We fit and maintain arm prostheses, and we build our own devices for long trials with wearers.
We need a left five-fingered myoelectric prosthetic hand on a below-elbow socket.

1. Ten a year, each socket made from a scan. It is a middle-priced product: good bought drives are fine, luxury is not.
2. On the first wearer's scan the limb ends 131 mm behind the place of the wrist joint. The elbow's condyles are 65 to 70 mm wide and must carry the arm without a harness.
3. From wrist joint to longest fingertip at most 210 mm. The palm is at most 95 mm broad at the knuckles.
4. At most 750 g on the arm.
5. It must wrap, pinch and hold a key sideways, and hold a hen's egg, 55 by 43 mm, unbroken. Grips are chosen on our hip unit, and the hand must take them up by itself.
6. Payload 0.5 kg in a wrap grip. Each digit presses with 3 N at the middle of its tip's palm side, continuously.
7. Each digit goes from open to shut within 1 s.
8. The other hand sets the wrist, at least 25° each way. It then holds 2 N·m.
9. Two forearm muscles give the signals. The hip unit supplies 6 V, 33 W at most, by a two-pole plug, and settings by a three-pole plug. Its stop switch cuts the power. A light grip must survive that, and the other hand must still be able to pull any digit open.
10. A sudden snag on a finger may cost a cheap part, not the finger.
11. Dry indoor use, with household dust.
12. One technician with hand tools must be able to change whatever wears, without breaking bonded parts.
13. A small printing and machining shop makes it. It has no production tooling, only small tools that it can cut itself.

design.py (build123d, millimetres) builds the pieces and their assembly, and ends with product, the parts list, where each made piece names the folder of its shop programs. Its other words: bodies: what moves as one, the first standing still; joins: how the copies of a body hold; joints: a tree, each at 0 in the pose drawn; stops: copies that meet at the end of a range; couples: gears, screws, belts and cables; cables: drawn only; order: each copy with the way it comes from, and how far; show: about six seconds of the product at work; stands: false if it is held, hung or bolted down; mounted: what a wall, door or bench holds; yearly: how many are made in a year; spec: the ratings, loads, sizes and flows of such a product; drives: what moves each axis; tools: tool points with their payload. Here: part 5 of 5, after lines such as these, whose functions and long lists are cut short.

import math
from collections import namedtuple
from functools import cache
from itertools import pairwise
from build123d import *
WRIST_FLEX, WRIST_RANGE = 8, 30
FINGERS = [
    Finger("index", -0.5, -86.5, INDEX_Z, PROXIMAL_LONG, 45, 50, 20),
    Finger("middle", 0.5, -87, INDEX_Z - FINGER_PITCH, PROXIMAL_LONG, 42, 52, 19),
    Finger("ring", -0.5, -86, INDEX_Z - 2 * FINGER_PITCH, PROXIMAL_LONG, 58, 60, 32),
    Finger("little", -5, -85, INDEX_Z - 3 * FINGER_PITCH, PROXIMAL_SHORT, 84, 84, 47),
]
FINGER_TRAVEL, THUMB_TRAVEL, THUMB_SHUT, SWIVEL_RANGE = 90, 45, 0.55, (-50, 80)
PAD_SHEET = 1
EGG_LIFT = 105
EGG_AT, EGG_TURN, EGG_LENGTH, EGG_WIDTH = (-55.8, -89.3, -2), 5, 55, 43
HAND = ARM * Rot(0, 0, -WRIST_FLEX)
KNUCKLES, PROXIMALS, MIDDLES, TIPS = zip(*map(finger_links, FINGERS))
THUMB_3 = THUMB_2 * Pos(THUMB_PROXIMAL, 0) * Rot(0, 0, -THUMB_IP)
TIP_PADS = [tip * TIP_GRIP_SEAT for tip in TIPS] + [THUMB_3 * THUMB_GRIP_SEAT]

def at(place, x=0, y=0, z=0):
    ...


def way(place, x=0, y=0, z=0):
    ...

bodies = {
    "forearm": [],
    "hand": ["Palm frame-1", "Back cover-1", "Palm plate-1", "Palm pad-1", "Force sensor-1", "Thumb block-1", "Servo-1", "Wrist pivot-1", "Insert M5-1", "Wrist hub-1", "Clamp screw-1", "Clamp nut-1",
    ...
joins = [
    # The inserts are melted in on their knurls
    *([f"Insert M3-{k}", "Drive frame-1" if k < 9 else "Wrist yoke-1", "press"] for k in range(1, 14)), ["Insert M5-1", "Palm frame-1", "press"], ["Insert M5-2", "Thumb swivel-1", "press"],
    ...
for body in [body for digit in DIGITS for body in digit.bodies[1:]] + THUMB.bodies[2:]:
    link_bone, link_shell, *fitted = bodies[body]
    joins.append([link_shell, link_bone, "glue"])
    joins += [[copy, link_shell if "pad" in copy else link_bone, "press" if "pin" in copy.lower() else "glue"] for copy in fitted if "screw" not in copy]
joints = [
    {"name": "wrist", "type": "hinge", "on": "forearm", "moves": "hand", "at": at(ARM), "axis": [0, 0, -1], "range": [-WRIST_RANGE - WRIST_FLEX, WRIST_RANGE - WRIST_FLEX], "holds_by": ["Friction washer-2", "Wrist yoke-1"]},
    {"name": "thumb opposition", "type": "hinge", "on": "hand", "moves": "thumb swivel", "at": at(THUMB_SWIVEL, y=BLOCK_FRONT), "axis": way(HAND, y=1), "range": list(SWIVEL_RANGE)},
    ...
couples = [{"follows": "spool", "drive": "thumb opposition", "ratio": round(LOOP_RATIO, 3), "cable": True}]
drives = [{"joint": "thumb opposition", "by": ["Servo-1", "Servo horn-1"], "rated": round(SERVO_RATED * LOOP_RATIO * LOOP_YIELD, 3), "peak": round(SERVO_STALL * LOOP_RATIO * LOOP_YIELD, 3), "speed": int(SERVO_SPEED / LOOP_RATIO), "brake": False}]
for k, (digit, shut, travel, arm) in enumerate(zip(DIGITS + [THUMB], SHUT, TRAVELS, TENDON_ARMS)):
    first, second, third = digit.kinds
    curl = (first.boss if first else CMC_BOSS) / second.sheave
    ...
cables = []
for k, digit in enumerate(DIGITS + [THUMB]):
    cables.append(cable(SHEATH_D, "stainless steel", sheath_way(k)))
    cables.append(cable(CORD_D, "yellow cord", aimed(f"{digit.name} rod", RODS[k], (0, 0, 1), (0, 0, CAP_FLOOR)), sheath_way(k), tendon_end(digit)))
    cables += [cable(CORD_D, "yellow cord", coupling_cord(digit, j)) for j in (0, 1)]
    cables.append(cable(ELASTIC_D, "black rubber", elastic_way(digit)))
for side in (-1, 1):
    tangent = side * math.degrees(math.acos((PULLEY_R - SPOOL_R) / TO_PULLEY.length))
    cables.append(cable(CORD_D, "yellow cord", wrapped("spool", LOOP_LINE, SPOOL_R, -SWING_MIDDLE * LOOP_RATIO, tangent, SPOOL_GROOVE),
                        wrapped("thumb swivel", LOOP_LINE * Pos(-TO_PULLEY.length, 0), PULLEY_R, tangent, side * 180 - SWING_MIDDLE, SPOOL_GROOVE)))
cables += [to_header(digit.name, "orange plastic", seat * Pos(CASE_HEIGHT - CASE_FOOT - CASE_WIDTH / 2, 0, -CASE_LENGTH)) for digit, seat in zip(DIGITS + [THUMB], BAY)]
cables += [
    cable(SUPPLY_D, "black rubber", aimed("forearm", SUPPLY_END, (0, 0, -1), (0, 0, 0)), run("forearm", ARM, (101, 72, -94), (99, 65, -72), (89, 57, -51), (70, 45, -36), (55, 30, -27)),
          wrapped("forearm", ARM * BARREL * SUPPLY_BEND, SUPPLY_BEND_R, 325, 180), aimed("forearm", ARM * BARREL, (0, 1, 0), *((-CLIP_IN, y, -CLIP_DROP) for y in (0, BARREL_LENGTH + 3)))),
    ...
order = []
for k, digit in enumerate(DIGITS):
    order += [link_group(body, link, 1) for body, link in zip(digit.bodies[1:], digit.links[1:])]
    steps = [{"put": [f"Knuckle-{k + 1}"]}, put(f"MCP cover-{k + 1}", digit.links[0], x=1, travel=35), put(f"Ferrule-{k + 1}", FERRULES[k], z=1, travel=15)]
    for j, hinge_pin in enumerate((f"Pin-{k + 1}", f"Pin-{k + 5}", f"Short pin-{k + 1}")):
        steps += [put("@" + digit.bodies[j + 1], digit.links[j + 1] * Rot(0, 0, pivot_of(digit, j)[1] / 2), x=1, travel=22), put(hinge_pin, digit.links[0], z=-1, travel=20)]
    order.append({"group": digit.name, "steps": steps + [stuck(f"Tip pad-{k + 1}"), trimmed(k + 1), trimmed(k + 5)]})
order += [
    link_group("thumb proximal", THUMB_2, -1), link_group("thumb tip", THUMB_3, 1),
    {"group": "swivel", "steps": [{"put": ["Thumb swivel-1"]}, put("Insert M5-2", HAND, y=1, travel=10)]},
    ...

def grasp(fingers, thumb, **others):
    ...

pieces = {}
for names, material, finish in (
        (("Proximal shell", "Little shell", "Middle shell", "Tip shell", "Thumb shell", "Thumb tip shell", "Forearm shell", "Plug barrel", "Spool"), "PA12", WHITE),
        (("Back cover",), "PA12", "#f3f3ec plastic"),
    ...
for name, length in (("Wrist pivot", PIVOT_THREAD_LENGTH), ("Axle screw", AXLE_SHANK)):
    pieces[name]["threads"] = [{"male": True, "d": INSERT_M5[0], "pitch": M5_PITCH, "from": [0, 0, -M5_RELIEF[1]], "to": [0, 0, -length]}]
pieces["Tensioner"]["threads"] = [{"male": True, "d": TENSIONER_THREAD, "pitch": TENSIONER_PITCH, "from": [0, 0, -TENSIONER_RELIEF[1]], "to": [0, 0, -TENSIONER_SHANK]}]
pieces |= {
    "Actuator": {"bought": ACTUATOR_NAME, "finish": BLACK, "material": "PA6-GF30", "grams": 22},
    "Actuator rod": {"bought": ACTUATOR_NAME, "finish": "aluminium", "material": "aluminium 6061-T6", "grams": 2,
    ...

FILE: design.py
product = {
    "name": "Five-fingered myoelectric prosthetic hand",
    "yearly": 10,
    "pieces": pieces,
    "bodies": bodies,
    "joins": joins,
    "joints": joints,
    "stops": [{"joint": "wrist", "at": end - WRIST_FLEX, "between": ["Palm frame-1", "Wrist yoke-1"]} for end in (-WRIST_RANGE, WRIST_RANGE)]
             + [{"joint": "thumb opposition", "at": end, "between": ["Thumb swivel-1", "Thumb block-1"]} for end in SWIVEL_RANGE],
    "couples": couples,
    "drives": drives,
    # The payload lies in a wrap grip: the digits press it to the palm, and each carries a fifth of it, here at the tips of index and thumb
    "tools": [{"on": "Palm pad-1", "at": at(HAND, *EGG_AT), "payload_kg": 0.5}, *({"on": f"Tip pad-{k}", "at": at(TIP_PADS[k - 1], z=PAD_SHEET), "payload_kg": 0.1} for k in (1, 5))],
    "cables": cables,
    "order": order,
    "show": [
        {"move": grasp([0.1] * 4, 0.23), "seconds": 0.6},
        {"move": {"egg": EGG_LIFT}, "seconds": 0.5},
        {"move": grasp([0] * 4, 0.08, thumb_opposition=SWIVEL_RANGE[1], wrist=15), "seconds": 0.7},
        {"move": grasp((0.8, 0.85, 0.95, 0.95), 0.6), "seconds": 0.7},
        {"move": grasp((0.8, 0.85, 0.95, 0.95), 0.96), "seconds": 0.3},
        {"move": grasp((0.8, 0.85, 0.95, 0.95), 0.6), "seconds": 0.3},
        {"move": grasp((0.05, 0.85, 0.95, 0.95), 0.33, thumb_opposition=8, wrist=-25), "seconds": 0.8},
        {"move": grasp((0.54, 0.1, 0.1, 0.1), 0.605), "seconds": 0.8},
        {"move": grasp([0.1] * 4, 0.23, thumb_opposition=0, wrist=0), "seconds": 0.6},
        {"move": {"egg": 0}, "seconds": 0.5},
        {"move": grasp([f.mcp / FINGER_TRAVEL for f in FINGERS], THUMB_SHUT), "seconds": 0.6},
    ],
    "stands": False,
    "mounted": ["Socket-1"],
    "spec": {"grams": 630, "volts": 6, "watts": 33, "loads": [{"joint": "wrist", "newton_metres": 2},
             *({"on": tip, "newtons": 3, "way": way(link, y=1)} for tip, link in (("Tip shell-1", TIPS[0]), ("Thumb tip shell-1", THUMB_3)))]},
}
